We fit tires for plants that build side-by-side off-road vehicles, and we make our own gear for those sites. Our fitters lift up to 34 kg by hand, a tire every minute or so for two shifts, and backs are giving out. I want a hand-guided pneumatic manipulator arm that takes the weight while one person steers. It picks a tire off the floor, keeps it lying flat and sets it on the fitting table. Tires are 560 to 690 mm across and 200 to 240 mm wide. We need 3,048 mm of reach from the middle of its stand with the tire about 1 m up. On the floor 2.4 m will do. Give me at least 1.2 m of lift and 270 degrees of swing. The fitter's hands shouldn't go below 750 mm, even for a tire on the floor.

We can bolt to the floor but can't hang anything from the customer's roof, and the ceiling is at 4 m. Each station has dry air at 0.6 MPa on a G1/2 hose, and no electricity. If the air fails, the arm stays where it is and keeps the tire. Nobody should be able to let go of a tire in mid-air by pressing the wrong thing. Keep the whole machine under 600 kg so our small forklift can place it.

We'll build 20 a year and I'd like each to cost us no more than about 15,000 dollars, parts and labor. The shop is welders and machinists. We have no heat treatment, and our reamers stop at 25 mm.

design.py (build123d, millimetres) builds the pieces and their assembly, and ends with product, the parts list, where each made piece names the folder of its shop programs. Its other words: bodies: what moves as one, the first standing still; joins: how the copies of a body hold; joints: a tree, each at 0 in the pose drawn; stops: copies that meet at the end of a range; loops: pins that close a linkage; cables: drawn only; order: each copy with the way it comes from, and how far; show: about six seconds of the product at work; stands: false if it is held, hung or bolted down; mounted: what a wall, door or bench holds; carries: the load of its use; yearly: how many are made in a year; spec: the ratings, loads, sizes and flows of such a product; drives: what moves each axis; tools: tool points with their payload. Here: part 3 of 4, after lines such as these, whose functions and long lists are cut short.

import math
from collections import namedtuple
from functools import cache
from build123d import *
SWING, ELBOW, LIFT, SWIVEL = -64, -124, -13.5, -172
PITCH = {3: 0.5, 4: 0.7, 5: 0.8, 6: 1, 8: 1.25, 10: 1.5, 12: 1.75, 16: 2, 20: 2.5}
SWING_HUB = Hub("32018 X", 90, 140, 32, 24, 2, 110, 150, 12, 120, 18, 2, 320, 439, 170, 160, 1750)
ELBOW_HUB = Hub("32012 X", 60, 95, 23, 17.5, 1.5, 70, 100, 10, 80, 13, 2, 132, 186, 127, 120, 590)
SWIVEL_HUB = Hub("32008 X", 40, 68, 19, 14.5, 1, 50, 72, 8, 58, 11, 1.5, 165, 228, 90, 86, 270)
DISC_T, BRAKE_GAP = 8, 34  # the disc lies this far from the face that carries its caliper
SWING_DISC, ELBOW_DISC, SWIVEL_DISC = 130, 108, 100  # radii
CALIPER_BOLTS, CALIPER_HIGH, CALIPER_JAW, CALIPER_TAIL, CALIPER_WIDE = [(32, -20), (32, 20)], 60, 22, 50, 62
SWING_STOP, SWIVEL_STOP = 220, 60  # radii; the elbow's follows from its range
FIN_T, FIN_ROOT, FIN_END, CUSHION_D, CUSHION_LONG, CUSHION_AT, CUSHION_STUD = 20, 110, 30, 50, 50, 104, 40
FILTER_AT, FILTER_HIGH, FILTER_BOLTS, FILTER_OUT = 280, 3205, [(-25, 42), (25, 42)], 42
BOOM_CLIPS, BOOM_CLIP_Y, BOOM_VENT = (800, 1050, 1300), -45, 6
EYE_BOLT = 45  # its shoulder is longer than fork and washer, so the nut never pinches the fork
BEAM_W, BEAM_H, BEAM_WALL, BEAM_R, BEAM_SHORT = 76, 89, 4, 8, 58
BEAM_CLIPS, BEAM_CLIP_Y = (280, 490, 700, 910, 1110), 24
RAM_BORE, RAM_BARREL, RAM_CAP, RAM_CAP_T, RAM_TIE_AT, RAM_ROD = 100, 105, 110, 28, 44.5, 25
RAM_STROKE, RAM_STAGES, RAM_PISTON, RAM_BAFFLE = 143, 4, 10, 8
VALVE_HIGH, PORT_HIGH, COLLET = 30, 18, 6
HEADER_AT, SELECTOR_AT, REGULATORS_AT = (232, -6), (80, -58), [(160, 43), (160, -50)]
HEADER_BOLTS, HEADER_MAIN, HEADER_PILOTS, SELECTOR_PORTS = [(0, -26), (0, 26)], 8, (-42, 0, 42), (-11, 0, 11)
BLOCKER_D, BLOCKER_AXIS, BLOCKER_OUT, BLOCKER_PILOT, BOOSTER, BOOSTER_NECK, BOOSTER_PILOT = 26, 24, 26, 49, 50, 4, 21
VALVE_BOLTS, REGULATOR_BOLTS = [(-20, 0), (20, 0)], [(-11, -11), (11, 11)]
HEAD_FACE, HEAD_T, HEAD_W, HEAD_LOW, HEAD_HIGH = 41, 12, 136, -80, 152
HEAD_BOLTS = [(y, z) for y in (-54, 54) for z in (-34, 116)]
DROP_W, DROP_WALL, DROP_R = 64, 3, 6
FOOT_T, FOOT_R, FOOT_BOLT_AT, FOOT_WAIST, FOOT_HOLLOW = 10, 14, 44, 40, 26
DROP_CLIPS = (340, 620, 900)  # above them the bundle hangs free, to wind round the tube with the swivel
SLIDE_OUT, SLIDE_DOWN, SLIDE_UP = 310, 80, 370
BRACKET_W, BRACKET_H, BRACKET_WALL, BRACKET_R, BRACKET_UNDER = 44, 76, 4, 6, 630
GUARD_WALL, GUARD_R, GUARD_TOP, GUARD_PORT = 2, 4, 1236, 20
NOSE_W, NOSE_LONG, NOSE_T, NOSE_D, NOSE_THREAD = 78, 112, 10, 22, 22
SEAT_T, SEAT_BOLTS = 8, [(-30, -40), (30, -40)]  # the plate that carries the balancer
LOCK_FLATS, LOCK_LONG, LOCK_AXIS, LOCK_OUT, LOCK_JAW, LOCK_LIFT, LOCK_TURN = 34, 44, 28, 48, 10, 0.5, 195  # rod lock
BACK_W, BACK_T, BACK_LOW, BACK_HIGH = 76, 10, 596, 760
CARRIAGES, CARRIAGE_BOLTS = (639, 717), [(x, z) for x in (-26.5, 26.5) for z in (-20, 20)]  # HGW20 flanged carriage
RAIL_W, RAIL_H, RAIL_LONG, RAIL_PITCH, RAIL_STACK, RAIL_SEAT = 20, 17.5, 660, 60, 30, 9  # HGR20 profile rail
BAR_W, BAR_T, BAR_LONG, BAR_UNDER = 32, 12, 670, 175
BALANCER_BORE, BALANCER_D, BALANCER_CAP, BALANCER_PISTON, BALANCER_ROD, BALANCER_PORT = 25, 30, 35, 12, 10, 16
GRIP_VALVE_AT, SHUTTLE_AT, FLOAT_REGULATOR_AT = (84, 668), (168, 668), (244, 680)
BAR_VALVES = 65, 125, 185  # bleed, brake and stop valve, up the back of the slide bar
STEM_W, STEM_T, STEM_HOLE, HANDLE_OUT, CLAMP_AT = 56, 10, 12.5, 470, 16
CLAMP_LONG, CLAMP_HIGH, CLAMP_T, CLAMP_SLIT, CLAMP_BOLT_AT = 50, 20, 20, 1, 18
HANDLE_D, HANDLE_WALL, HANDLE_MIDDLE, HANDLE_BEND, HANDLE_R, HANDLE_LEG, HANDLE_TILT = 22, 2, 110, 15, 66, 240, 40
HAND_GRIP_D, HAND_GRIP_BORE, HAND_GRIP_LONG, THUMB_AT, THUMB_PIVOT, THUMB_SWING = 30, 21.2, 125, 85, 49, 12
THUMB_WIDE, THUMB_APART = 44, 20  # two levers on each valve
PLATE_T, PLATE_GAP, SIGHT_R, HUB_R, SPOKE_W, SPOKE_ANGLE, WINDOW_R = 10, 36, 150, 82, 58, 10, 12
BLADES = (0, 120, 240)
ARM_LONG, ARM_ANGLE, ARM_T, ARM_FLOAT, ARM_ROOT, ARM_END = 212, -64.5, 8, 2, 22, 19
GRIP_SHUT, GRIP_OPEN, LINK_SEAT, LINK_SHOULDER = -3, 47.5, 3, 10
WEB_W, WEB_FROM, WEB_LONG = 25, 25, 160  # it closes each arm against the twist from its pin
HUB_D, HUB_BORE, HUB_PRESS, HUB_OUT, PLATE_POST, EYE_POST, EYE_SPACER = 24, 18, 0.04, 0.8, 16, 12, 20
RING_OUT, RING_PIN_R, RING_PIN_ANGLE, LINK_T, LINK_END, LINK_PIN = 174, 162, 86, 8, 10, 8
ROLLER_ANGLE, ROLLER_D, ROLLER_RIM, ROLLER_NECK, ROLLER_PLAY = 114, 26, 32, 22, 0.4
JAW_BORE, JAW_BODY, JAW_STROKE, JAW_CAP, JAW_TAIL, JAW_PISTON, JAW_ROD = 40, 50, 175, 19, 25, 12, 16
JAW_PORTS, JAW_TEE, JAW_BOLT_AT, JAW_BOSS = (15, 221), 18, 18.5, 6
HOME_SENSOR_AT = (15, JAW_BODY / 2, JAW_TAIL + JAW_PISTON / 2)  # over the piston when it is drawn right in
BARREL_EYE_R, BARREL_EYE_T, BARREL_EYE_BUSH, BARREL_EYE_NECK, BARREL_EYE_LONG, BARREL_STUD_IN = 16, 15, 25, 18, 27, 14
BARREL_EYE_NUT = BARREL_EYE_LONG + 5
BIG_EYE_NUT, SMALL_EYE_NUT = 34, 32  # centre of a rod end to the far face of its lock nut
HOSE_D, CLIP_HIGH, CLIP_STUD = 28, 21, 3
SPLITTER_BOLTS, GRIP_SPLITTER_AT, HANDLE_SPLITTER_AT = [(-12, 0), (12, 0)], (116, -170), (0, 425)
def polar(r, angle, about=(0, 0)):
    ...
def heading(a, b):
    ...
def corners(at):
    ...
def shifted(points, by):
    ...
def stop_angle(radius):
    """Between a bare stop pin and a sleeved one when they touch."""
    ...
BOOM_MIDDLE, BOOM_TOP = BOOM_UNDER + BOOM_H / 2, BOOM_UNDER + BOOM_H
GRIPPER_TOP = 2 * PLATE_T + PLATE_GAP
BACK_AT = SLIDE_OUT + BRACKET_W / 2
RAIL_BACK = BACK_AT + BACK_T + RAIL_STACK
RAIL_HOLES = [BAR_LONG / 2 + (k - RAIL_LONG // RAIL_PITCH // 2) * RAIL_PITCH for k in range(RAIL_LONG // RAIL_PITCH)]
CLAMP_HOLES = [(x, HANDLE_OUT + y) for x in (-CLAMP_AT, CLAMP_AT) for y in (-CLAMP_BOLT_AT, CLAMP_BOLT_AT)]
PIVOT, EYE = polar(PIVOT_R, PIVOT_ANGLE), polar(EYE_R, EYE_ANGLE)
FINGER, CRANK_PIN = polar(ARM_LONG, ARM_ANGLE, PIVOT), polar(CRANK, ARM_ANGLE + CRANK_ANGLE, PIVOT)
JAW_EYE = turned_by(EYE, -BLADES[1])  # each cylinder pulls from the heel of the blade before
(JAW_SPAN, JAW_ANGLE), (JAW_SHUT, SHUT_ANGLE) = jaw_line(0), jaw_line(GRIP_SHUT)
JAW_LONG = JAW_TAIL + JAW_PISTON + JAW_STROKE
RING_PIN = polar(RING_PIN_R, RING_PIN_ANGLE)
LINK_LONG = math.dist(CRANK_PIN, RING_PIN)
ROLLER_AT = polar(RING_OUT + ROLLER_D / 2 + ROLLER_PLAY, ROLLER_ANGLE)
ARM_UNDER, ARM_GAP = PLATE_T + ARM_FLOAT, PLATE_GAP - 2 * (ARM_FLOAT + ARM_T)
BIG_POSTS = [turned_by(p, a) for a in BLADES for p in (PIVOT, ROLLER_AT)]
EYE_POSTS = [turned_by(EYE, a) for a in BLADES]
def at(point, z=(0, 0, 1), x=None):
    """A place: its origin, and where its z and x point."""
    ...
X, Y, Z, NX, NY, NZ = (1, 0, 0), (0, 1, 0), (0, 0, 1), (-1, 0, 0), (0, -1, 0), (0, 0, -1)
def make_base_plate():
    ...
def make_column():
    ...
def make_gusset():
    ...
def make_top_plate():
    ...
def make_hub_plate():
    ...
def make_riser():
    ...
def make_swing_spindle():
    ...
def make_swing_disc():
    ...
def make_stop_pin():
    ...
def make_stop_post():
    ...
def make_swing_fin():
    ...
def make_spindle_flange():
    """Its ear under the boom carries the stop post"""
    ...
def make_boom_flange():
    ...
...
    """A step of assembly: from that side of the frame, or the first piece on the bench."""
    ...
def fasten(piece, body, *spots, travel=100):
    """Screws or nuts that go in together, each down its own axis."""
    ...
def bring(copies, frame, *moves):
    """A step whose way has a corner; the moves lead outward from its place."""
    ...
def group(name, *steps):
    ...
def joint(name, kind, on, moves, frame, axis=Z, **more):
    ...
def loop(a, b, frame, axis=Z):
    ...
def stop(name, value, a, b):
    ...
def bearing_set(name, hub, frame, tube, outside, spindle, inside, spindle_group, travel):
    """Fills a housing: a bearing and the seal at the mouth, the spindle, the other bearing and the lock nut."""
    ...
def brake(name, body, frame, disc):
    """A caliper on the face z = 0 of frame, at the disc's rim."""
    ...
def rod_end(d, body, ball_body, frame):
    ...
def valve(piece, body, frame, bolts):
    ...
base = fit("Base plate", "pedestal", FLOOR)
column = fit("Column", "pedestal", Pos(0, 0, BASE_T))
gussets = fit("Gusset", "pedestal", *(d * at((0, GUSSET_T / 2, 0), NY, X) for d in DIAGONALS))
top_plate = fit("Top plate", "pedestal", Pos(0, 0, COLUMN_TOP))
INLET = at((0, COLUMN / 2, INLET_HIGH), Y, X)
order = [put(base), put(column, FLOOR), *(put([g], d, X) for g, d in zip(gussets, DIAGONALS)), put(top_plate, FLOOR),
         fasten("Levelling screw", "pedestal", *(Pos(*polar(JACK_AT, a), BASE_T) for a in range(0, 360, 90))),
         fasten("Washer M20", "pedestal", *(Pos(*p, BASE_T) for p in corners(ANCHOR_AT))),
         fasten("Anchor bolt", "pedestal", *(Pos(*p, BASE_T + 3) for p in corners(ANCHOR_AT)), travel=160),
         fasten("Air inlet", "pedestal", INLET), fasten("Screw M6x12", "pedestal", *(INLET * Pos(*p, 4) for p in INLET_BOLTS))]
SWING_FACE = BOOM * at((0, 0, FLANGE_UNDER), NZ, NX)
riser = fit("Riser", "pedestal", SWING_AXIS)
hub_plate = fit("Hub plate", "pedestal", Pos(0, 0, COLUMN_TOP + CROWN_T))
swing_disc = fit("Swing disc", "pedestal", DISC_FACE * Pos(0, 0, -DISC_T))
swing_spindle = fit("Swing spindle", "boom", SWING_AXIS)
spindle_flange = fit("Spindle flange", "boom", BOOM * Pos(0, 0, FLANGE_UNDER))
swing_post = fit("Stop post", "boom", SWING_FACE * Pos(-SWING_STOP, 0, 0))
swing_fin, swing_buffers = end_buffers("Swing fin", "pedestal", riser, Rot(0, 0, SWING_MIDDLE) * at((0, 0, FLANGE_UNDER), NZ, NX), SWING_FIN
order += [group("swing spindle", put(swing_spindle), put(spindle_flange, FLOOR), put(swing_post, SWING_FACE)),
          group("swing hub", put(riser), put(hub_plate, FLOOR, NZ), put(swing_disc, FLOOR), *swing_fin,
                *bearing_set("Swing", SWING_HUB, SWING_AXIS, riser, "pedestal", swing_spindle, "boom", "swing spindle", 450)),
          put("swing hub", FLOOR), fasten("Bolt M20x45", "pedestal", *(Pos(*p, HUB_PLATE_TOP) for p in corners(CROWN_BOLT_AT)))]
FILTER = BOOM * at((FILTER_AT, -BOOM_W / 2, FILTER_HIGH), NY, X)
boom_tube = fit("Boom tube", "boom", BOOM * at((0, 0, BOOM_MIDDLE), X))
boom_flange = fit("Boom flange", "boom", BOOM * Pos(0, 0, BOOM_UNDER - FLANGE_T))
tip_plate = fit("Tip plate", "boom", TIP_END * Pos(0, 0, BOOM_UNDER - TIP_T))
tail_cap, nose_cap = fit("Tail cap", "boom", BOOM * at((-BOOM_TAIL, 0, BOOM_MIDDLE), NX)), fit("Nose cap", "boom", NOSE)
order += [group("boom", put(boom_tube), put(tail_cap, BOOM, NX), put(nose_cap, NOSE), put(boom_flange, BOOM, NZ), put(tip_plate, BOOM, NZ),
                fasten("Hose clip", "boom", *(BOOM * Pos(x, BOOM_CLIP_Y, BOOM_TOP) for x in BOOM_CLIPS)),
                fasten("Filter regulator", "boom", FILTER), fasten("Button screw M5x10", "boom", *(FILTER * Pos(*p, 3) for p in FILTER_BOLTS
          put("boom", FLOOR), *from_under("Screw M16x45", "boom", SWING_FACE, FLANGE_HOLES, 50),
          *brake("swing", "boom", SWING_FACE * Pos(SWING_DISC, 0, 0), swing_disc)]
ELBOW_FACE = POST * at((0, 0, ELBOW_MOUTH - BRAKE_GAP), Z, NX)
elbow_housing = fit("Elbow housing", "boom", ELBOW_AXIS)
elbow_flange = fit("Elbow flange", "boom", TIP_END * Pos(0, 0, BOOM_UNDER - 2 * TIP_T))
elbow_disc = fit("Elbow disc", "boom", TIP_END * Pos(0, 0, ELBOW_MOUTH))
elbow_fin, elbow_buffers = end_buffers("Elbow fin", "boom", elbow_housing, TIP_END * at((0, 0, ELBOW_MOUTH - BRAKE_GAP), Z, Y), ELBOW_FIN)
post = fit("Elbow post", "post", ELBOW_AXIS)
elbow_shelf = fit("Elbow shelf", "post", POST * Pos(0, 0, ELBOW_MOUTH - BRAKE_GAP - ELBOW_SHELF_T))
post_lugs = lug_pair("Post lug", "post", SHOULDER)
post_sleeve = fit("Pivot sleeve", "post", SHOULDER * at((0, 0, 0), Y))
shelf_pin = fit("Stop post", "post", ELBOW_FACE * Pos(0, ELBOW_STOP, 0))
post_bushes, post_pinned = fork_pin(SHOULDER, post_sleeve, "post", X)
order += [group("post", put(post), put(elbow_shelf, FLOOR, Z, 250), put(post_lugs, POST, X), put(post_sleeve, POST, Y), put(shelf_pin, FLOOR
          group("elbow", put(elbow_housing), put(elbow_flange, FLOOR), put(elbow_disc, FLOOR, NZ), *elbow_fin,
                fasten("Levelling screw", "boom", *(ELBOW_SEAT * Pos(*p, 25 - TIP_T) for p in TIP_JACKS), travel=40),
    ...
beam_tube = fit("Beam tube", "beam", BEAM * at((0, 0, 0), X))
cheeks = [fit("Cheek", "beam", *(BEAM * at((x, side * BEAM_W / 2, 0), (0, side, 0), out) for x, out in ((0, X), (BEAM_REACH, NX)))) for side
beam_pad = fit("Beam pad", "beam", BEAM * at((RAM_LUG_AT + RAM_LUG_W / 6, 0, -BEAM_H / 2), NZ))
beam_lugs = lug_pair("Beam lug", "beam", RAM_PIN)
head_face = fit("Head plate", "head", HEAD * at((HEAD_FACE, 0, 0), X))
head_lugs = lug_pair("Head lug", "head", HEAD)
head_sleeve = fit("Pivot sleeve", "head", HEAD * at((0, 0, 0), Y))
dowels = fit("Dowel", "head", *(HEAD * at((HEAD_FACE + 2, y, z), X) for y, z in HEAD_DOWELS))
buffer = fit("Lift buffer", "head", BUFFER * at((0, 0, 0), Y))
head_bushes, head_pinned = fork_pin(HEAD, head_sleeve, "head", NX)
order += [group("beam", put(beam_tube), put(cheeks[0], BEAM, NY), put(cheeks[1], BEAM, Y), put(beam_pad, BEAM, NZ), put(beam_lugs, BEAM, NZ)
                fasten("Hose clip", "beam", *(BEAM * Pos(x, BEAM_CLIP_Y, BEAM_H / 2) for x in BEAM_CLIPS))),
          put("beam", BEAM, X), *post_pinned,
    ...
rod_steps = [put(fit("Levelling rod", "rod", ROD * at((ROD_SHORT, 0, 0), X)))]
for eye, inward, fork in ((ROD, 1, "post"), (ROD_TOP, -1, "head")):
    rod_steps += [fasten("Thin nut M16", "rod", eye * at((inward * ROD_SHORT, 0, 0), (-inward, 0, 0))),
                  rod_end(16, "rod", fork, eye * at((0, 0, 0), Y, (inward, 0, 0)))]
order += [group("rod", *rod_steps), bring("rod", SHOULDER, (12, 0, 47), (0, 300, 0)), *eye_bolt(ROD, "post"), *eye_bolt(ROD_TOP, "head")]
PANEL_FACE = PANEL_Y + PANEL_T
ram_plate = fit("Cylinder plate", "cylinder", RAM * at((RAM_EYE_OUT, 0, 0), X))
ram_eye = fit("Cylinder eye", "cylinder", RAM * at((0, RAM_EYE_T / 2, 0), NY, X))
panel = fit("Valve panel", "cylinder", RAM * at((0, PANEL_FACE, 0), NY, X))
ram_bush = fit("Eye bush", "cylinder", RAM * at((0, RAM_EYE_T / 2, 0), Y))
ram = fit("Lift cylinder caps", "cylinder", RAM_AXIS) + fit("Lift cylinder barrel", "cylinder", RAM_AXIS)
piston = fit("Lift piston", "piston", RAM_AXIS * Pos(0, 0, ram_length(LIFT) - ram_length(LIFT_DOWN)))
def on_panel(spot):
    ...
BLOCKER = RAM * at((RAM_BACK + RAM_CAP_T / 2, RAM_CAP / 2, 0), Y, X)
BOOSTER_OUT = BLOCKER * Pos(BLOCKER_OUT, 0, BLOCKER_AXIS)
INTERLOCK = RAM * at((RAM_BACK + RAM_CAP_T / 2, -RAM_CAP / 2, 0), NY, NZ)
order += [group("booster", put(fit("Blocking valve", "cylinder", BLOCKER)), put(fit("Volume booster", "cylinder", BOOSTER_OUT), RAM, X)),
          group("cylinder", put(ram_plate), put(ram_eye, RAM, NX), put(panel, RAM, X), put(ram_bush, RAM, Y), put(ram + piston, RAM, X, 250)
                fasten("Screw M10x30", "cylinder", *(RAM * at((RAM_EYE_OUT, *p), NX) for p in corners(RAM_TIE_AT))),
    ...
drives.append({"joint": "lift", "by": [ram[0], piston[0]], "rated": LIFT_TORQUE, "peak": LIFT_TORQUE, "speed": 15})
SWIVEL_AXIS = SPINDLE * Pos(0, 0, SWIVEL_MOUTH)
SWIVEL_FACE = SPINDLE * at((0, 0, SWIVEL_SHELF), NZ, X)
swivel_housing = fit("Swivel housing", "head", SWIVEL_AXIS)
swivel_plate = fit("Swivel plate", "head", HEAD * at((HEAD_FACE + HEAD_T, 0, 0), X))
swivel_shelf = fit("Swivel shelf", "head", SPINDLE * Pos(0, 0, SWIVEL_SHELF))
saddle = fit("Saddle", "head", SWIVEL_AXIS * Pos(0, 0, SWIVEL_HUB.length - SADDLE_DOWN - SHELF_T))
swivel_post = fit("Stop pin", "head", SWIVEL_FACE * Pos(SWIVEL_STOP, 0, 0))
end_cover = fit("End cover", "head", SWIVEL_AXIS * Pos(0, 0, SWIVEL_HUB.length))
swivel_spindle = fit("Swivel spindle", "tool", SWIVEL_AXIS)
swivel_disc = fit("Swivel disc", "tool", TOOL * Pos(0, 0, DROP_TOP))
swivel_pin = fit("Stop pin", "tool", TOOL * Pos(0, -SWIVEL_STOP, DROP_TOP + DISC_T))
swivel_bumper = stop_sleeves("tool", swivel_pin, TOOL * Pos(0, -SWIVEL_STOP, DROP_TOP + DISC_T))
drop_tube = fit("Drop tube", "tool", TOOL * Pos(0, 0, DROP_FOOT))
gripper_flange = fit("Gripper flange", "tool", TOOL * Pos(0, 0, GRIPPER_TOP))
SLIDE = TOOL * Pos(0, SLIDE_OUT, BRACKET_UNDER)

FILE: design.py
bracket = fit("Bracket tube", "tool", TOOL * at((0, 0, BRACKET_UNDER + BRACKET_H / 2), Y, NX))
guard, nose_plate = fit("Guard", "tool", SLIDE), fit("Nose plate", "tool", SLIDE * Pos(0, 0, -NOSE_T))
carriage_plate = fit("Carriage plate", "tool", TOOL * at((0, BACK_AT + BACK_T, 0), NY, X))
join("weld", swivel_shelf + saddle, swivel_housing, swivel_plate)
join("weld", swivel_shelf, swivel_post)
join("press", swivel_housing, end_cover)
join("weld", swivel_disc, swivel_spindle, swivel_pin, drop_tube)
join("weld", drop_tube, gripper_flange, bracket)
join("weld", guard, bracket, nose_plate, carriage_plate)
join("weld", nose_plate, bracket)
order += [group("drop tube", put(swivel_disc), put(swivel_spindle, TOOL), put(swivel_pin, TOOL), put(drop_tube, TOOL, NZ), put(gripper_flange, TOOL, NZ),
                put(bracket, TOOL, Y), put(guard, TOOL, Y), put(nose_plate, TOOL, NZ), put(carriage_plate, TOOL, Y), put(swivel_bumper, TOOL),
                fasten("Hose clip", "tool", *(TOOL * at((DROP_W / 2, 0, z), X, Z) for z in DROP_CLIPS))),
          group("swivel", put(swivel_housing), put(swivel_shelf, HEAD, NZ), put(saddle, HEAD), put(swivel_plate, HEAD, NX), put(swivel_post, SWIVEL_FACE),
                *bearing_set("Swivel", SWIVEL_HUB, SWIVEL_AXIS, swivel_housing, "head", swivel_spindle, "tool", "drop tube", 280), put(end_cover, HEAD)),
          put("swivel", HEAD, X), fasten("Screw M10x25", "head", *(HEAD * at((HEAD_FACE + 2 * HEAD_T, y, z), X) for y, z in HEAD_BOLTS), travel=140),
          *brake("swivel", "head", SWIVEL_FACE * Pos(SWIVEL_DISC, 0, 0), swivel_disc)]
SWIVEL_ENDS = [end - (SWIVEL - 90) % 360 for end in (stop_angle(SWIVEL_STOP), 360 - stop_angle(SWIVEL_STOP))]
joint("swivel", "hinge", "head", "tool", SWIVEL_AXIS, range=SWIVEL_ENDS)
for end in SWIVEL_ENDS:
    stop("swivel", end, swivel_post[0], swivel_bumper[0])

# ---------------------------------------------------------------- handle slide and handlebar
RAIL = TOOL * Pos(0, RAIL_BACK, BAR_UNDER)
HANDLE = TOOL * Pos(0, HANDLE_OUT, BAR_UNDER + CLAMP_HIGH)
FLOAT_PORT = SLIDE * at((-BALANCER_D / 2, 0, BALANCER_PORT), NX)
HANDLE_SPLITTER = TOOL * at((*HANDLE_SPLITTER_AT, BAR_UNDER - STEM_T), NZ, X)
BALANCER_FOOT = SLIDE * Pos(0, 0, -NOSE_T)
SEAT = BALANCER_FOOT * Pos(0, 0, -SEAT_T)
LOCK = SEAT * Rot(0, 0, LOCK_TURN)
LOCK_FACE = LOCK * at((BALANCER_ROD / 2, 0, -LOCK_AXIS), X)
balancer, balancer_rod = fit("Balancer barrel", "tool", BALANCER_FOOT), fit("Balancer piston", "handle", BALANCER_FOOT)
rod_lock, lock_jaw = fit("Rod lock", "tool", LOCK), fit("Rod lock jaw", "lock jaw", LOCK_FACE)
plug = fit("Tube plug", "tool", TOOL * Pos(0, SLIDE_OUT, GUARD_TOP))
carriages = fit("Carriage", "tool", *(TOOL * Pos(0, RAIL_BACK, z) for z in CARRIAGES))
halves = [fit("Clamp half", "handle", *(HANDLE * at((x - CLAMP_T / 2, 0, 0), X, side) for x in (-CLAMP_AT, CLAMP_AT))) for side in (NY, Y)]
handlebar = fit("Handlebar", "handle", HANDLE * Rot(HANDLE_TILT, 0, 0))
LEGS = [HANDLE * Rot(HANDLE_TILT, 0, 0) * at((side * HANDLE_KNEE[0], HANDLE_KNEE[1], 0), (*polar(1, 90 - side * (90 - HANDLE_BEND)), 0), Z) for side in (-1, 1)]
slide_bar, stem = fit("Slide bar", "handle", RAIL * Pos(0, BAR_T / 2, 0)), fit("Handle stem", "handle", TOOL * Pos(0, 0, BAR_UNDER - STEM_T))
join("weld", slide_bar, stem)
join("press", guard, plug)


def on_bracket(spot):
    return TOOL * at((-BRACKET_W / 2, *spot), NX, Y)


def on_bar(high):
    return RAIL * at((0, BAR_T, high), Y, Z)


order += [group("balancer", put(balancer + balancer_rod), put(fit("Balancer plate", "tool", SEAT), TOOL, NZ, 500), put(rod_lock + lock_jaw, TOOL, NZ, 500)),
          put("balancer", TOOL, NZ, 560), fasten("Screw M6x16", "tool", *(SEAT * at((*p, 0), NZ) for p in SEAT_BOLTS)), put(plug, TOOL),
          fasten("Push-in fitting", "tool", FLOAT_PORT), fasten("Thin nut M10", "handle", TOOL * at((0, SLIDE_OUT, BAR_UNDER + 5), NZ), travel=50),
          *valve("Grip valve", "tool", on_bracket(GRIP_VALVE_AT), VALVE_BOLTS), *valve("Shuttle valve", "tool", on_bracket(SHUTTLE_AT), VALVE_BOLTS),
          *valve("Regulator", "tool", on_bracket(FLOAT_REGULATOR_AT), REGULATOR_BOLTS),
          group("slide", put(slide_bar), put(stem, TOOL, NZ), put(fit("Rail", "handle", RAIL), TOOL, NY),
                fasten("Screw M5x20", "handle", *(RAIL * at((0, -RAIL_SEAT, z), NY) for z in RAIL_HOLES)), put(carriages, TOOL, Z, 300),
                *(step for name, high in zip(("Bleed valve", "Brake valve", "Stop valve"), BAR_VALVES) for step in valve(name, "handle", on_bar(high), VALVE_BOLTS))),
          bring("slide", TOOL, (0, 0, -30), (0, 200, 0)),
          fasten("Screw M5x16", "tool", *(TOOL * at((x, BACK_AT + BACK_T + 10, z), Y) for high in CARRIAGES for x, z in shifted(CARRIAGE_BOLTS, (0, high)))),
          fasten("Thin nut M10", "handle", TOOL * at((0, SLIDE_OUT, BAR_UNDER - STEM_T), NZ)),
          *valve("Tube splitter", "handle", HANDLE_SPLITTER, SPLITTER_BOLTS),
          put(halves[0], TOOL), put(handlebar, TOOL), put(halves[1], TOOL),
          fasten("Screw M6x50", "handle", *(TOOL * Pos(*p, BAR_UNDER + 2 * CLAMP_HIGH) for p in CLAMP_HOLES))]
joint("slide lock", "slide", "tool", "lock jaw", LOCK_FACE, range=[0, LOCK_LIFT], holds_by="load")
stop("slide lock", 0, lock_jaw[0], balancer_rod[0])
stop("slide lock", LOCK_LIFT, lock_jaw[0], rod_lock[0])
joint("handle slide", "slide", "tool", "handle", SLIDE, range=[-SLIDE_DOWN, SLIDE_UP], after={"slide lock": LOCK_LIFT})
for end in (-SLIDE_DOWN, SLIDE_UP):
    stop("handle slide", end, balancer_rod[0], balancer[0])
BALANCER_AREA = math.pi / 4 * (BALANCER_BORE**2 - BALANCER_ROD**2)
drives.append({"joint": "handle slide", "by": balancer + balancer_rod, "rated": round(0.5 * BALANCER_AREA), "peak": round(0.6 * BALANCER_AREA), "speed": 500,
               "brake": True})
for names, leg in zip((("up lever", "grip lever"), ("release lever", "down lever")), LEGS):
    thumb, hand_grip = fit("Thumb valve", "handle", leg * Pos(0, 0, THUMB_AT)), fit("Hand grip", "handle", leg * Pos(0, 0, HANDLE_LEG))
    for name, side in zip(names, (-1, 1)):
        hinge = leg * at((THUMB_PIVOT, side * THUMB_APART / 2, THUMB_AT + 12), NY, X)
        thumb += fit("Thumb lever", name, hinge)
        joint(name, "hinge", "handle", name, hinge, range=[0, THUMB_SWING], holds_by="hand")  # the valve's own spring returns it
    join("clamp", handlebar, thumb[:1])
    join("press", handlebar, hand_grip)
    order += [put(thumb, leg, Z, 200), put(hand_grip, leg)]

# ---------------------------------------------------------------- gripper
GRIP_MIDDLE, SENSED = GRIPPER_TOP / 2, 2  # the second cylinder carries the home sensor
GRIP_SPLITTER = TOOL * at((*GRIP_SPLITTER_AT, GRIPPER_TOP), Z, Y)

JAWS = [TOOL * Rot(0, 0, a) * at((*FINGER, GRIP_MIDDLE), (*polar(1, JAW_ANGLE + 180), 0), (*polar(1, JAW_ANGLE - 90), 0)) * Pos(0, 0, BARREL_EYE_NUT)
        for a in BLADES]
JAW_AREA = math.pi / 4 * (JAW_BORE**2 - JAW_ROD**2)
GRIP_RUN = {"range": [GRIP_SHUT, GRIP_OPEN], "after": dict.fromkeys(("swing", "elbow", "lift", "swivel"), 0)}
ring = fit("Ring", "ring", TOOL * Pos(0, 0, ARM_UNDER))
gripper = [put(fit("Lower plate", "tool", TOOL)), put(ring, TOOL)]
joint("ring", "hinge", "tool", "ring", TOOL * Pos(0, 0, ARM_UNDER))
for k, (a, jaw) in enumerate(zip(BLADES, JAWS), 1):
    blade, arm, link, barrel, rod = TOOL * Rot(0, 0, a), f"arm {k}", f"link {k}", f"grip cylinder {k}", f"grip rod {k}"
    pivot = blade * Pos(*PIVOT) * Rot(0, 0, ARM_ANGLE)
    crank = blade * Pos(*CRANK_PIN, ARM_UNDER + ARM_T + LINK_SEAT) * Rot(0, 0, heading(CRANK_PIN, RING_PIN))
    finger, eye, wheel = blade * Pos(*FINGER), blade * Pos(*JAW_EYE), blade * Pos(*ROLLER_AT, PLATE_T)
    arms = fit("Lower arm", arm, pivot * Pos(0, 0, ARM_UNDER)) + fit("Upper arm", arm, pivot * Pos(0, 0, GRIP_MIDDLE + ARM_GAP / 2))
    web, hub = fit("Arm web", arm, pivot * at((WEB_FROM, 0, GRIP_MIDDLE), X)), fit("Arm hub", arm, pivot * Pos(0, 0, GRIP_MIDDLE))
    bushes = fit("Arm bush", arm, pivot * at((0, 0, ARM_UNDER - HUB_OUT), NZ), pivot * Pos(0, 0, GRIPPER_TOP - ARM_UNDER + HUB_OUT))
    rear, drawn_out = jaw * at((0, 0, -BARREL_EYE_NUT), Y, Z), jaw * Pos(0, 0, JAW_SPAN - JAW_SHUT)
    barrel_eye, barrel_bush = fit("Barrel eye", barrel, rear * Pos(0, 0, -BARREL_EYE_T / 2)), fit("Barrel bush", barrel, rear * Pos(0, 0, BARREL_EYE_T / 2))
    join("weld", web, arms)
    join("press", hub, arms, bushes)
    join("press", barrel_eye, barrel_bush)
    unit = fit("Grip cylinder barrel", barrel, jaw) + fit("Grip cylinder cap", barrel, jaw) + fit("Grip piston", rod, drawn_out)
    order += [group(arm, put(arms[:1]), put(web, TOOL), put(arms[1:], TOOL), put(hub, TOOL), put(bushes[:1], TOOL, NZ), put(bushes[1:], TOOL)),
              group(barrel, put(unit), fasten("Screw M5x25", barrel, *(jaw * Pos(*p, JAW_LONG + JAW_CAP - 6) for p in corners(JAW_BOLT_AT))),
                    fasten("Eye stud", barrel, jaw * at((0, 0, BARREL_STUD_IN - 30), NZ)), fasten("Jam nut M10", barrel, jaw * at((0, 0, 0), NZ)),
                    put(barrel_eye, jaw, NZ), put(barrel_bush, rear), fasten("Thin nut M12", rod, drawn_out * Pos(0, 0, JAW_TIP)),
                    rod_end(12, rod, "tool", drawn_out * at((0, 0, JAW_TIP + SMALL_EYE_NUT), Y, NZ)),
                    fasten("Flow control", barrel, jaw * at((0, JAW_BODY / 2, JAW_PORTS[0]), Y, Z)),
                    fasten("Pilot check valve", barrel, jaw * at((0, JAW_BODY / 2, JAW_PORTS[1]), Y, NZ)),
                    fasten("Twin tee", barrel, jaw * at((0, JAW_BODY / 2, sum(JAW_PORTS) / 2), Y, NZ)),
                    *([fasten("Home sensor", barrel, jaw * at(HOME_SENSOR_AT, Y, Z))] if k == SENSED else []))]
    roller = fit("Roller", f"roller {k}", wheel)
    gripper.insert(k + 1, put(roller, blade, (*polar(1, ROLLER_ANGLE), 0)))
    gripper += [fasten("Plate post", "tool", wheel, pivot * Pos(0, 0, PLATE_T)),
                fasten("Sunk screw M8x25", "tool", wheel * at((0, 0, -PLATE_T), NZ), pivot * at((0, 0, 0), NZ)), put(arm, TOOL),
                fasten("Link seat", arm, crank * Pos(0, 0, -LINK_SEAT)), fasten("Link seat", "ring", crank * Pos(LINK_LONG, 0, -LINK_SEAT)),
                fasten("Link", link, crank), fasten("Washer M8", link, crank * Pos(0, 0, LINK_T), crank * Pos(LINK_LONG, 0, LINK_T)),
                fasten("Link screw", arm, crank * Pos(0, 0, LINK_SHOULDER)), fasten("Link screw", "ring", crank * Pos(LINK_LONG, 0, LINK_SHOULDER)),
                fasten("Eye spacer", "tool", eye * Pos(0, 0, PLATE_T)), put(barrel, jaw, X),
                put(fit("Eye post", "tool", eye * at((0, 0, GRIPPER_TOP - PLATE_T), NZ)), TOOL), fasten("Sunk screw M6x25", "tool", eye * at((0, 0, 0), NZ)),
                put(fit("Grip pin", arm, finger * Pos(0, 0, ARM_UNDER)), TOOL, NZ), fasten("Washer M12", arm, finger * Pos(0, 0, GRIPPER_TOP - ARM_UNDER)),
                fasten("Lock nut M12", arm, finger * Pos(0, 0, GRIPPER_TOP - ARM_UNDER + 2.5))]
    joint("grip" if k == 1 else arm, "hinge", "tool", arm, pivot * Pos(0, 0, GRIP_MIDDLE), **(GRIP_RUN if k == 1 else {}))
    joint(link, "hinge", arm, link, crank)
    loop(link, "ring", crank * Pos(LINK_LONG, 0, 0))
    joint(barrel, "hinge", arm, barrel, finger * Pos(0, 0, GRIP_MIDDLE))
    joint(f"grip stroke {k}", "slide", barrel, rod, jaw)
    loop(rod, "tool", eye * Pos(0, 0, GRIP_MIDDLE))
    joint(f"roller {k}", "hinge", "tool", f"roller {k}", wheel)
GRIP_LEVER = ARM_LONG * math.sin(math.radians(JAW_ANGLE - ARM_ANGLE)) / 1000
drives.append({"joint": "grip", "by": ["Grip cylinder barrel-1", "Grip piston-1"], "rated": round(len(BLADES) * 0.5 * JAW_AREA * GRIP_LEVER),
               "peak": round(len(BLADES) * 0.6 * JAW_AREA * GRIP_LEVER), "speed": 30})
order += [group("gripper", *gripper, fasten("Upper plate", "tool", TOOL * Pos(0, 0, GRIPPER_TOP - PLATE_T)),
                fasten("Sunk screw M8x25", "tool", *(TOOL * Pos(*p, GRIPPER_TOP) for p in BIG_POSTS)),
                fasten("Sunk screw M6x25", "tool", *(TOOL * Pos(*p, GRIPPER_TOP) for p in EYE_POSTS)),
                *valve("Tube splitter", "tool", GRIP_SPLITTER, SPLITTER_BOLTS)),
          put("gripper", TOOL, NZ, 250), fasten("Screw M10x35", "tool", *(TOOL * Pos(*p, DROP_FOOT) for p in corners(FOOT_BOLT_AT))),
          fasten("Washer M10", "tool", *(TOOL * at((*p, GRIPPER_TOP - PLATE_T), NZ) for p in corners(FOOT_BOLT_AT))),
          fasten("Lock nut M10", "tool", *(TOOL * at((*p, GRIPPER_TOP - PLATE_T - 2), NZ) for p in corners(FOOT_BOLT_AT)))]


# ================================================================ air
def hose(d, finish, *runs):
    """A hose through points, given as runs of (body, frame, point, ...). A point may be (point, direction)."""
    spots = [(body, frame, *(p if len(p) == 2 else (p, None))) for body, frame, *points in runs for p in points]
    line = [Vector(*point(frame, p)) for _, frame, p, _ in spots]
    through = []
    for k, (body, frame, _, given) in enumerate(spots):
        chords = [(b - a).normalized() for a, b in zip(line[max(k - 1, 0):k + 1], line[max(k - 1, 0) + 1:k + 2])]
        through.append([body, [round(v, 1) for v in line[k]], way(frame, given) if given else [round(v, 3) for v in sum(chords, Vector()).normalized()]])
    return {"d": d, "finish": finish, "through": through}


def leaves(side, along=0):
    return mouth(side, along), side


def enters(side, along=0):
    return mouth(side, along), tuple(-v for v in side)


BLACK, YELLOW_TUBE, RED_TUBE = "black rubber", "#d9e021 plastic", "#d8452a plastic"
HEADER_Y, DROP_HOSE = PANEL_FACE + HEADER_AXIS, DROP_W / 2 + CLIP_HIGH
GRIP_VALVE, SHUTTLE, SELECTOR, HEADER = on_bracket(GRIP_VALVE_AT), on_bracket(SHUTTLE_AT), on_panel(SELECTOR_AT), on_panel(HEADER_AT)
UP_REGULATOR, DOWN_REGULATOR, FLOAT_REGULATOR = *map(on_panel, REGULATORS_AT), on_bracket(FLOAT_REGULATOR_AT)
REGULATOR_IN, REGULATOR_OUT = ((15 + COLLET, 0, PORT_HIGH), NX), ((-15 - COLLET, 0, PORT_HIGH), NX)
# The machine has no electrics. Its one supply is dry shop air, 0.6 MPa, about 430 l/min, at the G1/2 inlet on the column.
#   supply hose 13: inlet valve (it shuts and vents the supply, and takes a padlock), filter regulator on the boom
#   first bundle 28: filter to the air header on the lift cylinder; it carries the 12 mm main and the lines of the swing and elbow brakes
#   second bundle 28: header to the bracket and the gripper; handle bundle 24: from there to the valves on the slide bar and the thumb valves
#   stop: the mushroom valve on the slide bar feeds the thumb valves and the brake valve. Struck, or without supply, it leaves the lift
#     blocked, the slide locked, all three brakes on and the tire gripped
#   lift: header, volume booster, blocking valve, cylinder; 2960 N at the gripper for each MPa. With no lever pressed the blocking valve is shut,
#     and the arm floats on the trapped air, whatever the tire weighs: 0.28 MPa empty, 0.40 MPa with 34 kg
#   up and down: either lever, through the shuttle valve, opens the blocking valve while it is held; its needle keeps the arm under 0.35 m/s.
#     The selector pilots the booster with the higher of the down regulator (0.20 MPa, always fed) and the up regulator (0.50 MPa, fed by its lever)
#   handle: the same signal opens the rod lock, so the handle floats on its regulator (0.15 MPa) and stays with the hands while the arm travels.
#     With the levers free it is locked, and the hands set the tire to the millimetre against the trapped air
#   grip: two hands, for the down lever feeds the grip lever. That sets the grip valve; splitter, twin tees, rod ports. Their pilot check valves
#     keep the tire. The pins run from 486 to 790 mm, for tires of 510 to 770 mm, and press with 520 to 940 N each
#   release: its lever, fed while the down lever is at rest, resets the grip valve through the interlock. That passes once the cylinder itself has
#     stood under 0.24 MPa for half a second: less than the empty arm needs, so only with the tire set down. Gripping changes no lift pressure.
#     The home sensor bypasses the interlock when the pins have shut on nothing. A lost tube anywhere in this line leaves the grip shut
#   brakes: springs apply them; the toggle valve on the slide bar opens three calipers on 8 mm lines
#   lock-out: the bleed valve, with its gauge, lets the arm down and empties the cylinder; each pilot check valve has a release button
cables = [
    hose(13, BLACK, ("pedestal", INLET, ((0, -36, 28), NY)),
         ("pedestal", FLOOR, (-30, 135, 2060), (-95, 115, 2190), (-128, 40, 2170), (-126, -20, 2040), (-122, -70, 1830), (-80, -128, 1640), (40, -138, 1560),
          (170, -115, 1650), (215, -65, 1920), (226, -45, 2400), (232, -70, 2640), (175, -190, 2830)),
         ("boom", BOOM, (180, -215, 2990), (95, -205, 3115), (115, -135, 3195)), ("boom", FILTER, ((-50, 0, FILTER_OUT), X))),
    hose(HOSE_D, BLACK, ("boom", FILTER, ((50, 0, FILTER_OUT), X)),
         ("boom", BOOM, (440, -114, 3216), (560, -102, 3254), (680, -72, 3290), *(((x, BOOM_CLIP_Y, BOOM_TOP + CLIP_HIGH), X) for x in BOOM_CLIPS),
          (1430, -54, 3288), (1536, -80, 3228), (1568, -130, 3108), (1575, -189, 2984), (1532, -202, 2872)),
         ("post", POST, (170, -30, 2816), (105, -140, 2790), (20, -172, 2790), (-76, -160, 2802), (-158, -106, 2838), (-193, -20, 2884), (-174, 62, 2912),
          (-108, 122, 2924), (-18, 152, 2915), (113, 156, 2897), (210, 140, 2857), (276, 112, 2795)),
         ("cylinder", RAM, (219, 84, 169), ((HEADER_AT[0], HEADER_Y, HEADER_AT[1] + HEADER_LONG / 2 + 14), NZ))),
    hose(HOSE_D, BLACK, ("cylinder", RAM, ((HEADER_AT[0] - 24, HEADER_Y, HEADER_AT[1] - HEADER_LONG / 2 - HEADER_ELBOW), NX), ((55, 84, -96), NX),
                         (-28, 88, -58), (-56, 88, 28), (-32, 85, 112)),
         ("beam", BEAM, (56, 74, 58), (155, 44, 72), *(((x, BEAM_CLIP_Y, BEAM_H / 2 + CLIP_HIGH), X) for x in BEAM_CLIPS), (1192, 32, 76)),
         ("head", HEAD, (-78, 44, 150), (-22, 46, 228), (52, 54, 258), (118, 66, 205), (134, 76, 95), (124, 88, -15), (74, 109, -95)),
         ("tool", TOOL, (90, -122, 1438), (140, -166, 1342), (135, -171, 1222), (78, -66, 1095), *(((DROP_HOSE, 0, z), NZ) for z in reversed(DROP_CLIPS)),
          (56, -8, 200), (24, -99, 115), (43, -149, 82)),
         ("tool", GRIP_SPLITTER, ((0, 16 + COLLET, 16), NY))),
    hose(24, BLACK, ("tool", TOOL, ((DROP_HOSE, 20, 860), NZ), (54, 42, 745), (56, 115, 669), (62, 215, 668), (88, 304, 700), (106, 371, 683)),
         ("handle", TOOL, (102, 412, 627), (59, 420, 542), (28, 424, 440), (42, 394, 330), (71, 302, 240), (44, 313, 168)),
         ("handle", HANDLE_SPLITTER, ((0, 16 + COLLET, 16), NY))),
    # brakes
    hose(8, BLACK, ("boom", BOOM, (345, -122, 3202), (330, -175, 3120), (150, -205, 3030), (-110, -200, 3010), (-225, -70, 3011)),
         ("boom", SWING_FACE, ((SWING_DISC + CALIPER_TAIL + COLLET, 0, BRAKE_GAP), NX))),
    hose(8, BLACK, ("post", POST, (-153, -113, 2835), (-200, -80, 2872), (-212, -25, 2905)),
         ("post", ELBOW_FACE, ((ELBOW_DISC + CALIPER_TAIL + COLLET, 0, BRAKE_GAP), NX))),
    hose(8, BLACK, ("head", HEAD, (138, 74, 110), (195, 35, 55), (265, 8, -5), (304, 0, -66)),
         ("head", SWIVEL_FACE, ((SWIVEL_DISC + CALIPER_TAIL + COLLET, 0, BRAKE_GAP), NX))),
    # under the valve cover
    hose(12, BLACK, ("cylinder", HEADER, ((-16 - COLLET, HEADER_MAIN, PORT_HIGH), NX)), ("cylinder", BOOSTER_OUT, ((BOOSTER_NECK + BOOSTER + COLLET, 0, 0), NX))),
    *(hose(4, RED_TUBE, ("cylinder", HEADER, ((0, y, VALVE_HIGH + 3), Z), ((-17, y, 49), NX)), ("cylinder", regulator, (28, 0, 20), REGULATOR_IN))
      for y, regulator in zip(HEADER_PILOTS[::2], (UP_REGULATOR, DOWN_REGULATOR))),
    hose(4, YELLOW_TUBE, ("cylinder", UP_REGULATOR, REGULATOR_OUT), ("cylinder", RAM, (103, 93, 36), (87, 101, 3), (71, 111, -49)),
         ("cylinder", SELECTOR, enters(Z, SELECTOR_PORTS[0]))),
    hose(4, YELLOW_TUBE, ("cylinder", DOWN_REGULATOR, REGULATOR_OUT), ("cylinder", RAM, (131, 81, -51), (96, 113, -58)),
         ("cylinder", SELECTOR, enters(Z, SELECTOR_PORTS[1]))),
    hose(4, YELLOW_TUBE, ("cylinder", SELECTOR, leaves(Z, SELECTOR_PORTS[2])), ("cylinder", RAM, (97, 108, -56), (111, 110, -49)),
         ("cylinder", BOOSTER_OUT, ((BOOSTER_NECK + BOOSTER / 2, 23 + COLLET, BOOSTER_PILOT), NY))),
    hose(4, RED_TUBE, ("cylinder", HEADER, ((0, HEADER_PILOTS[1], VALVE_HIGH + 3), Z)), ("cylinder", RAM, (222, 109, -4), (141, 103, 20), (82, 109, 32)),
         ("cylinder", BLOCKER, ((0, -11, BLOCKER_PILOT), Y))),
    # from the interlock, under the cylinder to the second bundle
    *(hose(4, colour, ("cylinder", INTERLOCK, (p, X), ((84, p[1], -15), (1, 0, -2))), ("cylinder", RAM, (86 + p[1], 20, -98), ((130 + p[1], 80, -95), X)))
      for p, colour in zip(INTERLOCK_PORTS, (RED_TUBE, YELLOW_TUBE, BLACK))),
    # on the bracket: the grip valve's supply, its two outlets and its two pilots
    hose(8, RED_TUBE, ("tool", TOOL, (DROP_HOSE, 14, 800), (10, 62, 765), (-38, 76, 722)), ("tool", GRIP_VALVE, enters(NY, -8))),
    hose(8, RED_TUBE, ("tool", GRIP_VALVE, leaves(Y, -8)), ("tool", TOOL, (-32, 72, 612), (15, 55, 585), (DROP_HOSE, 14, 560))),
    hose(8, RED_TUBE, ("tool", GRIP_VALVE, leaves(Y, 8)), ("tool", TOOL, (-32, 88, 608), (18, 66, 574), (DROP_HOSE, 14, 540))),
    hose(4, YELLOW_TUBE, ("tool", GRIP_VALVE, leaves(NX)), ("tool", TOOL, (-45, 29, 689), (-28, 48, 728), (20, 54, 738), (54, 48, 735))),
    hose(4, YELLOW_TUBE, ("tool", GRIP_VALVE, leaves(X)), ("tool", TOOL, (-39, 137, 686), (-18, 120, 730), (25, 70, 770), (DROP_HOSE, 10, 830))),
    # the shuttle valve: from the up and the down lever, to the blocking valve and the rod lock
    hose(4, YELLOW_TUBE, ("tool", TOOL, (57, 150, 666), (30, 152, 712), (-22, 158, 720)), ("tool", SHUTTLE, enters(NY, -8))),
    hose(4, YELLOW_TUBE, ("tool", TOOL, (59, 184, 664), (30, 180, 712), (-22, 177, 720)), ("tool", SHUTTLE, enters(NY, 8))),
    hose(4, RED_TUBE, ("tool", SHUTTLE, leaves(Y, -8)), ("tool", TOOL, (-22, 150, 618), (26, 96, 606), (DROP_HOSE, 10, 660))),
    hose(8, BLACK, ("tool", SHUTTLE, leaves(Y, 8)), ("tool", TOOL, (-25, 174, 615), (1, 197, 598), (-4, 240, 592)),
         ("tool", LOCK, ((LOCK_OUT - 8, 12 + COLLET, -LOCK_AXIS), NY))),
    # the handle's regulator
    hose(4, RED_TUBE, ("tool", FLOAT_REGULATOR, REGULATOR_OUT), ("tool", TOOL, (-37, 203, 696), (-12, 204, 720), (36, 208, 710), (62, 215, 668))),
    hose(6, BLACK, ("tool", FLOAT_REGULATOR, ((15 + COLLET, 0, PORT_HIGH), X)), ("tool", TOOL, (-80, 314, 697), (-84, 329, 661)),
         ("tool", FLOAT_PORT, ((0, 0, 20), NZ))),
    # on the slide bar and the handlebar
    *(hose(4, RED_TUBE, ("handle", on_bar(high), leaves(Y, along)), ("handle", TOOL, (end, Z)))
      for high, along, end in zip(sorted(BAR_VALVES * 2)[1:], (8, -8, 8, -8, 8), [(51, 372, 304), (42, 394, 330), (37, 405, 352), (31, 416, 390), (28, 420, 412)])),
    *(hose(10, BLACK, ("handle", HANDLE_SPLITTER, ((side * (18 + COLLET), -8, 16), (side, 0, 0))), ("handle", leg, ((28, 0, THUMB_AT - 25 - COLLET), Z)))
      for side, leg in zip((-1, 1), LEGS)),
]
# on the gripper: where each twin tube leaves the splitter, and its way over the upper plate, with a loop for its cylinder's whole stroke
LOOMS = [(((18 + COLLET, -8, 16), X), [(99, -73, 68), (76, 33, 66), (131, 66, 65), (179, 32, 66), (170, -76, 68)]),
         (((-18 - COLLET, 8, 16), NX), [(65, -248, 69), (-30, -203, 65), (-151, -40, 65), (-130, 114, 65), (-38, 160, 66)]),
         (((-18 - COLLET, -8, 16), NX), [(74, -261, 65), (-32, -225, 72), (-99, -126, 81), (-146, -102, 75)])]
for k, (jaw, (outlet, loom)) in enumerate(zip(JAWS, LOOMS), 1):
    body, top, middle = f"grip cylinder {k}", JAW_BODY / 2, sum(JAW_PORTS) / 2
    cables += [hose(14, BLACK, ("tool", GRIP_SPLITTER, outlet), ("tool", TOOL, *loom[:-1]), (body, TOOL, loom[-1]),
                    (body, jaw, ((-6 - COLLET, top + JAW_TEE - 3, middle), X))),
               *(hose(8, "#e8e4d8 plastic", (body, jaw, ((0, top + JAW_TEE, middle + side * 57), (0, 0, side)),
                                             ((0, top + JAW_TEE, port - side * 16), (0, 0, side))))
                 for side, port in zip((-1, 1), JAW_PORTS)),
               hose(4, YELLOW_TUBE, (body, jaw, ((0, top + 38, JAW_PORTS[0] + 11), Z), (0, top + 33, middle), ((0, top + 38, JAW_PORTS[1] - 11), Z)))]
# the home sensor's three tubes, out of the loom: from the release lever, from the interlock, to the grip valve
body, jaw = f"grip cylinder {SENSED}", JAWS[SENSED - 1]
cables += [hose(4, BLACK, (body, jaw * at(HOME_SENSOR_AT, Y, Z), (p, Z), ((p[0] + 23, -20, 42), NY)), (body, jaw, ((-38, top + 15, middle - 6), (-1, 0, 1))))
           for p in HOME_PORTS]


# ================================================================ materials and bought parts
YELLOW = "#f2b705 paint"
YELLOW_STEEL, STRONG_STEEL, YELLOW_SHEET = ("mild steel S235", YELLOW), ("structural steel S355", YELLOW), ("steel DC01", YELLOW)
BLACK_ALUMINIUM = ("aluminium 6061-T6", "#1b1b1e paint")
BLACK_STEEL, BLACK_BAR, BLACK_TUBE = ("structural steel S355", "blackened steel"), ("steel C45", "blackened steel"), ("mild steel S235", "black paint")
PIN_STEEL, ZINC_STEEL, ACETAL = ("alloy steel 42CrMo4", "steel"), ("free-cutting steel 11SMnPb30", "zinc steel"), ("acetal (POM)", "black plastic")


def made(kind, *names):
    return {name: {"folder": name.lower().replace(" ", "_"), "material": kind[0], "finish": kind[1]} for name in names}


def bought(name, material, finish, grams, *threads):
    return {"bought": name, "material": material, "finish": finish, "grams": grams, **({"threads": list(threads)} if threads else {})}


def male(d, start, end, pitch=None):
    return {"male": True, "d": d, "pitch": pitch or PITCH[d], "from": list(start), "to": list(end)}


def female(d, start, end, pitch=None):
    return {**male(d, start, end, pitch), "male": False}


def hub_parts(name, hub):
    bearing = f"tapered roller bearing {hub.series}, {hub.d} x {hub.outer} x {hub.width}"
    return {f"{name} cup": bought(bearing, "bearing steel 100Cr6", "steel", round(0.3 * hub.grams)),
            f"{name} cone": bought(bearing, "bearing steel 100Cr6", "steel", round(0.7 * hub.grams)),
            f"{name} seal": bought(f"lip seal {hub.land} x {hub.seal_d} x {hub.seal_w}", "rubber NBR", BLACK, hub.land),
            f"{name} lock nut": bought(f"self-locking shaft nut M{hub.d}x{hub.pitch}", "steel", "zinc steel", round(0.35 * hub.grams),
                                       female(hub.d, O, (0, 0, hub.nut_h), hub.pitch))}


O = (0, 0, 0)
CALIPER, THUMB = "spring-applied, air-released caliper for an 8 mm disc, 1400 N", "twin thumb-lever 5/2 air valve with spring return and 22 mm bar clamp"
RAM_NAME = f"four-stage air cylinder, bore {RAM_BORE}, stroke {RAM_STROKE}, end pads, two rear ports, 1 MPa"
JAW_NAME = f"profile air cylinder, bore {JAW_BORE}, stroke {JAW_STROKE}, 1 MPa"
BALANCER = "low-friction round air cylinder, bore 25, stroke 450, cushioned, long rod thread, 1 MPa"
ROD_LOCK = "spring-applied, air-released rod lock for a 10 mm rod, M22x1.5, 400 N"
BIG_EYE, SMALL_EYE = "male rod end 16, M16, PTFE-lined", "male rod end 12, M12, PTFE-lined"
GUIDE = "profile rail guide size 20, 660 long, with two flanged carriages"
pieces = {
    **made(YELLOW_STEEL, "Base plate", "Gusset", "Top plate", "Hub plate", "Boom flange", "Tip plate", "Tail cap", "Nose cap", "Elbow flange",
           "Levelling rod", "Cylinder plate", "Valve panel", "Head plate", "Swivel plate", "Swivel shelf", "Saddle", "Gripper flange", "Bracket tube", "Guard",
           "Nose plate", "Balancer plate", "Carriage plate", "Handle stem"),
    **made(STRONG_STEEL, "Stop pin", "Slide bar", "Column", "Riser", "Swing spindle", "Spindle flange", "Boom tube", "Elbow housing", "Elbow post", "Post lug",
           "Pivot sleeve", "Beam tube", "Cheek", "Beam lug", "Head lug", "Cylinder eye", "Swivel housing", "Swivel spindle", "Swing disc", "Elbow disc",
           "Swivel disc", "Beam pad", "Drop tube", "Elbow shelf", "Stop post", "Swing fin", "Elbow fin"),
    **made(YELLOW_SHEET, "Valve cover"),
    **made(PIN_STEEL, "Pivot pin"),
    **made(ZINC_STEEL, "Pin cap"),
    **made(BLACK_ALUMINIUM, "Clamp half", "Lower plate", "Upper plate"),
    **made(BLACK_TUBE, "Handlebar"),
    **made(BLACK_STEEL, "Lower arm", "Upper arm", "Arm web", "Ring", "Link"),
    **made(("structural steel S355", "zinc steel"), "Barrel eye"),
    **made(BLACK_BAR, "Arm hub", "Plate post", "Eye post", "Eye spacer"),
    **made(("alloy steel 42CrMo4", "blackened steel"), "Grip pin"),  # bar sold quenched and tempered, 28 to 32 HRC
    **made(ACETAL, "Roller"),
    **hub_parts("Swing", SWING_HUB), **hub_parts("Elbow", ELBOW_HUB), **hub_parts("Swivel", SWIVEL_HUB),
    "Caliper": bought(CALIPER, "aluminium", "black paint", 900), "Brake pad": bought(CALIPER, "steel", "blackened steel", 35),
    "Bumper": bought("urethane sleeve 19 x 28 x 16, 95 Shore A", "rubber", BLACK, 7),
    "End buffer": bought("cellular polyurethane buffer 50 x 50 with M10 insert, 100 J in 25 mm", "rubber", BLACK, 70, female(10, O, (0, 0, 12))),
    "Lift buffer": bought("urethane roller 32 on a steel core", "rubber", BLACK, 30),
    "End cover": bought("sealing end cover 72 x 9", "rubber NBR", BLACK, 40),
    "Tube plug": bought("square tube plug 44", "LDPE", YELLOW.replace("paint", "plastic"), 10),
    "Hose clip": bought("hose saddle 30 with M3 screw", "PA6", "black plastic", 6, male(CLIP_STUD, O, (0, 0, -6))),
    "Pivot bush": bought("PTFE-lined flanged bush 25 x 28 x 21.5", "bronze", "bronze", 24),
    "Eye bush": bought("PTFE-lined bush 16 x 18 x 20", "bronze", "bronze", 8),
    "Arm bush": bought("PTFE-lined flanged bush 16 x 18 x 12", "bronze", "bronze", 8),
    "Barrel bush": bought("PTFE-lined bush 22 x 25 x 15", "bronze", "bronze", 13),
    "Rod end M16": bought(BIG_EYE, "steel", "zinc steel", 155, male(16, (26, 0, 0), (66, 0, 0))),
    "Rod ball 16": bought(BIG_EYE, "bearing steel 100Cr6", "chrome", 55),
    "Rod end M12": bought(SMALL_EYE, "steel", "chrome", 68, male(12, (21, 0, 0), (54, 0, 0))),
    "Rod ball 12": bought(SMALL_EYE, "bearing steel 100Cr6", "chrome", 22),
    "Lift cylinder caps": bought(RAM_NAME, "aluminium", "#26262a paint", 3400, *(female(10, (*p, 0), (*p, 20)) for p in corners(RAM_TIE_AT)),
                                 female(RAM_PORT, (RAM_CAP / 2, 0, RAM_CAP_T / 2), (RAM_CAP / 2 - 14, 0, RAM_CAP_T / 2), 1.337),
                                 female(SENSE_PORT, (-RAM_CAP / 2, 0, RAM_CAP_T / 2), (12 - RAM_CAP / 2, 0, RAM_CAP_T / 2), 1.337)),
    "Lift cylinder barrel": bought(RAM_NAME, "aluminium", "aluminium", 2400),
    "Lift piston": bought(RAM_NAME, "steel", "chrome", 3800, female(16, (0, 0, RAM_TIP), (0, 0, RAM_TIP - 38))),
    "Grip cylinder barrel": bought(JAW_NAME, "aluminium", "#d9d0bc paint", 780, female(10, O, (0, 0, BARREL_STUD_IN + 2)),
                                   female(10, (0, JAW_BODY / 2, JAW_PORTS[0]), (0, JAW_BODY / 2 - 7, JAW_PORTS[0]), 1),
                                   female(4, (0, JAW_BODY / 2, sum(JAW_PORTS) / 2), (0, JAW_BODY / 2 - 4.5, sum(JAW_PORTS) / 2)),
                                   female(4, HOME_SENSOR_AT, (HOME_SENSOR_AT[0], JAW_BODY / 2 - 4.5, HOME_SENSOR_AT[2])),
                                   *(female(5, (*p, JAW_LONG), (*p, JAW_LONG - 14)) for p in corners(JAW_BOLT_AT))),
    "Grip cylinder cap": bought(JAW_NAME, "aluminium", "black paint", 140,
                                female(10, (0, JAW_BODY / 2, JAW_PORTS[1]), (0, JAW_BODY / 2 - 10, JAW_PORTS[1]), 1)),
    "Grip piston": bought(JAW_NAME, "steel", "chrome", 370, female(12, (0, 0, JAW_TIP), (0, 0, JAW_TIP - 25))),
    "Balancer barrel": bought(BALANCER, "stainless steel", "stainless steel", 480, male(NOSE_D, O, (0, 0, -NOSE_THREAD), 1.5),
                              female(10, (-BALANCER_D / 2, 0, NOSE_T + BALANCER_PORT), (8 - BALANCER_D / 2, 0, NOSE_T + BALANCER_PORT), 1)),
    "Balancer piston": bought(BALANCER, "stainless steel", "chrome", 370, male(10, (0, 0, BALANCER_TIP), (0, 0, BALANCER_TIP + 26), 1.25)),
    "Rod lock": bought(ROD_LOCK, "aluminium", "aluminium", 170, female(NOSE_D, O, (0, 0, SEAT_T - NOSE_THREAD - 1), 1.5)),
    "Rod lock jaw": bought(ROD_LOCK, "bronze", "bronze", 7),
    "Rail": bought(GUIDE, "steel", "steel", 1460), "Carriage": bought(GUIDE, "steel", "blackened steel", 400),
    "Hand grip": bought("handlebar grip 22 x 125", "rubber", BLACK, 55),
    "Thumb valve": bought(THUMB, "aluminium", "black paint", 200), "Thumb lever": bought(THUMB, "aluminium", "black paint", 15),
    "Air inlet": bought("lockable venting angle valve G1/2 with wall foot, 1 MPa", "brass", "brass", 340, female(INLET_PORT, (27, 0, 28), (12, 0, 28), 1.814)),
    "Filter regulator": bought("filter regulator G1/2 with automatic drain, 1 MPa", "aluminium", "aluminium", 800),
    "Air header": bought("multi-tube manifold, 1 MPa", "aluminium", "brass", 330),
    "Volume booster": bought("air-piloted precision regulator G3/8, 1 MPa", "aluminium", "aluminium", 300, male(RAM_PORT, O, (-9, 0, 0), 1.337)),
    "Regulator": bought("miniature precision regulator G1/8 with backflow, 1 MPa", "aluminium", "#3a3a3e paint", 110),
    "Selector valve": bought("shuttle valve G1/8, ports on top, 1 MPa", "aluminium", "aluminium", 100),
    "Shuttle valve": bought("shuttle valve G1/8 with two outlets, 1 MPa", "aluminium", "aluminium", 100),
    "Grip valve": bought("double air-piloted 5/2 valve G1/8, 1 MPa", "aluminium", "aluminium", 120),
    "Interlock valve": bought("adjustable threshold 3/2 valve G1/4, normally open, with snubber and choked tap, 1 MPa", "aluminium", "aluminium", 70,
                              male(SENSE_PORT, O, (0, 0, -9), 1.337)),
    "Home sensor": bought("magnet-operated 3/2 changeover valve for a cylinder's slot", "PBT-GF30", "black plastic", 12, male(4, O, (0, 0, -4))),
    "Stop valve": bought("latching mushroom-button 3/2 valve G1/8, 1 MPa", "aluminium", "#b0281e paint", 120),
    "Bleed valve": bought("shrouded push-button bleed valve G1/8 with gauge, 1 MPa", "aluminium", "black paint", 110),
    "Brake valve": bought("detented toggle 3/2 valve G1/8, 1 MPa", "aluminium", "black paint", 100),
    "Grease nipple": bought("grease nipple DIN 71412 A M6", "steel", "zinc steel", 3, male(6, O, (0, 0, -5.5))),
    "Tube splitter": bought("twin-tube distributor block, 1 MPa", "aluminium", "black paint", 90),
    "Twin tee": bought("twin push-in tee 8 with M4 stud", "PBT-GF30", "black plastic", 30, male(4, O, (0, 0, -4))),
    "Push-in fitting": bought("push-in fitting 6, M10x1", "brass", "chrome", 16, male(10, O, (0, 0, -6), 1)),
    "Blocking valve": bought("pilot-operated blocking valve G3/8 with speed-control needle, 1 MPa", "brass", "brass", 170, male(RAM_PORT, O, (0, 0, -9), 1.337),
                             female(RAM_PORT, (BLOCKER_OUT, 0, BLOCKER_AXIS), (BLOCKER_OUT - 10, 0, BLOCKER_AXIS), 1.337)),
    "Flow control": bought("flow control elbow 8, M10x1, with pilot tap", "PBT-GF30", "black plastic", 25, male(10, O, (0, 0, -5), 1)),
    "Pilot check valve": bought("pilot-operated check valve 8, M10x1, with manual release, 1 MPa", "brass", "brass", 55, male(10, O, (0, 0, -5), 1)),
    "Anchor bolt": bought("concrete anchor bolt 20 x 150", "steel", "zinc steel", 150),

    "Bolt M20x45": {"bought": "ISO4017 M20x45"}, "Levelling screw": {"bought": "ISO4026 M12x25"},
    "Eye bolt": bought("shoulder screw ISO 7379 16 x 45, M12", "steel", "blackened steel", 115, male(12, (0, 0, -EYE_BOLT), (0, 0, -EYE_BOLT - 18))),
    "Link screw": bought("shoulder screw ISO 7379 8 x 10, M6", "steel", "blackened steel", 11, male(6, (0, 0, -LINK_SHOULDER), (0, 0, -LINK_SHOULDER - 11))),
    "Link seat": bought("thick washer DIN 7349 M6", "steel", "zinc steel", 5), "Set screw M6x25": {"bought": "ISO4026 M6x25"},
    **{f"Sunk screw M{d}x25": {"bought": f"ISO10642 M{d}x25", "finish": "blackened steel"} for d in (6, 8)}, "Button screw M5x10": {"bought": "ISO7380 M5x10"},
    **{f"Screw M{d}x{long}": {"bought": f"ISO4762 M{d}x{long}", "finish": "blackened steel"}
       for d, long in [(4, 35), (5, 16), (5, 20), (5, 25), (6, 12), (6, 16), (6, 50), (8, 70), (10, 25), (10, 30), (10, 35), (10, 55), (12, 35), (16, 45)]},
    **{f"Lock nut M{d}": {"bought": f"ISO7040 M{d}"} for d in (10, 12)}, **{f"Thin nut M{d}": {"bought": f"ISO4035 M{d}"} for d in (12, 16)},
    "Thin nut M10": {"bought": "ISO4035 M10x1.25"}, "Jam nut M10": {"bought": "ISO4035 M10"},
    "Eye stud": {"bought": "ISO4026 M10x30"}, "Buffer stud": {"bought": f"ISO4026 M10x{CUSHION_STUD}"},
    **{f"Washer M{d}": {"bought": f"ISO7089 M{d}"} for d in (8, 10, 12, 16, 20)}, "Dowel": {"bought": "ISO2338 8x20"},
}

if __name__ == "__main__":
    assembly = Compound(children=[
        *[place * make_base_plate() for place in places["Base plate"]],  # Base plate
        *[place * make_gusset() for place in places["Gusset"]],  # Gusset
        *[place * make_top_plate() for place in places["Top plate"]],  # Top plate
        *[place * make_hub_plate() for place in places["Hub plate"]],  # Hub plate
        *[place * make_boom_flange() for place in places["Boom flange"]],  # Boom flange
        *[place * make_tip_plate() for place in places["Tip plate"]],  # Tip plate
        *[place * make_tail_cap() for place in places["Tail cap"]],  # Tail cap
        *[place * make_nose_cap() for place in places["Nose cap"]],  # Nose cap
        *[place * make_elbow_flange() for place in places["Elbow flange"]],  # Elbow flange
        *[place * make_elbow_shelf() for place in places["Elbow shelf"]],  # Elbow shelf
        *[place * make_levelling_rod() for place in places["Levelling rod"]],  # Levelling rod
        *[place * make_cylinder_plate() for place in places["Cylinder plate"]],  # Cylinder plate
        *[place * make_valve_panel() for place in places["Valve panel"]],  # Valve panel
        *[place * make_head_plate() for place in places["Head plate"]],  # Head plate
        *[place * make_swivel_plate() for place in places["Swivel plate"]],  # Swivel plate
        *[place * make_swivel_shelf() for place in places["Swivel shelf"]],  # Swivel shelf
        *[place * make_saddle() for place in places["Saddle"]],  # Saddle
        *[place * make_gripper_flange() for place in places["Gripper flange"]],  # Gripper flange
        *[place * make_bracket_tube() for place in places["Bracket tube"]],  # Bracket tube
        *[place * make_guard() for place in places["Guard"]],  # Guard
        *[place * make_nose_plate() for place in places["Nose plate"]],  # Nose plate
        *[place * make_balancer_plate() for place in places["Balancer plate"]],  # Balancer plate
        *[place * make_carriage_plate() for place in places["Carriage plate"]],  # Carriage plate
        *[place * make_handle_stem() for place in places["Handle stem"]],  # Handle stem
        *[place * make_stop_pin() for place in places["Stop pin"]],  # Stop pin
        *[place * make_stop_post() for place in places["Stop post"]],  # Stop post
        *[place * make_swing_fin() for place in places["Swing fin"]],  # Swing fin
        *[place * make_elbow_fin() for place in places["Elbow fin"]],  # Elbow fin
        *[place * make_slide_bar() for place in places["Slide bar"]],  # Slide bar
        *[place * make_column() for place in places["Column"]],  # Column
        *[place * make_riser() for place in places["Riser"]],  # Riser
        *[place * make_swing_spindle() for place in places["Swing spindle"]],  # Swing spindle
        *[place * make_spindle_flange() for place in places["Spindle flange"]],  # Spindle flange
        *[place * make_boom_tube() for place in places["Boom tube"]],  # Boom tube
        *[place * make_elbow_housing() for place in places["Elbow housing"]],  # Elbow housing
        *[place * make_elbow_post() for place in places["Elbow post"]],  # Elbow post
        *[place * make_post_lug() for place in places["Post lug"]],  # Post lug
        *[place * make_pivot_sleeve() for place in places["Pivot sleeve"]],  # Pivot sleeve
        *[place * make_beam_tube() for place in places["Beam tube"]],  # Beam tube
        *[place * make_cheek() for place in places["Cheek"]],  # Cheek
        *[place * make_beam_lug() for place in places["Beam lug"]],  # Beam lug
        *[place * make_head_lug() for place in places["Head lug"]],  # Head lug
        *[place * make_cylinder_eye() for place in places["Cylinder eye"]],  # Cylinder eye
        *[place * make_swivel_housing() for place in places["Swivel housing"]],  # Swivel housing
        *[place * make_swivel_spindle() for place in places["Swivel spindle"]],  # Swivel spindle
        *[place * make_swing_disc() for place in places["Swing disc"]],  # Swing disc
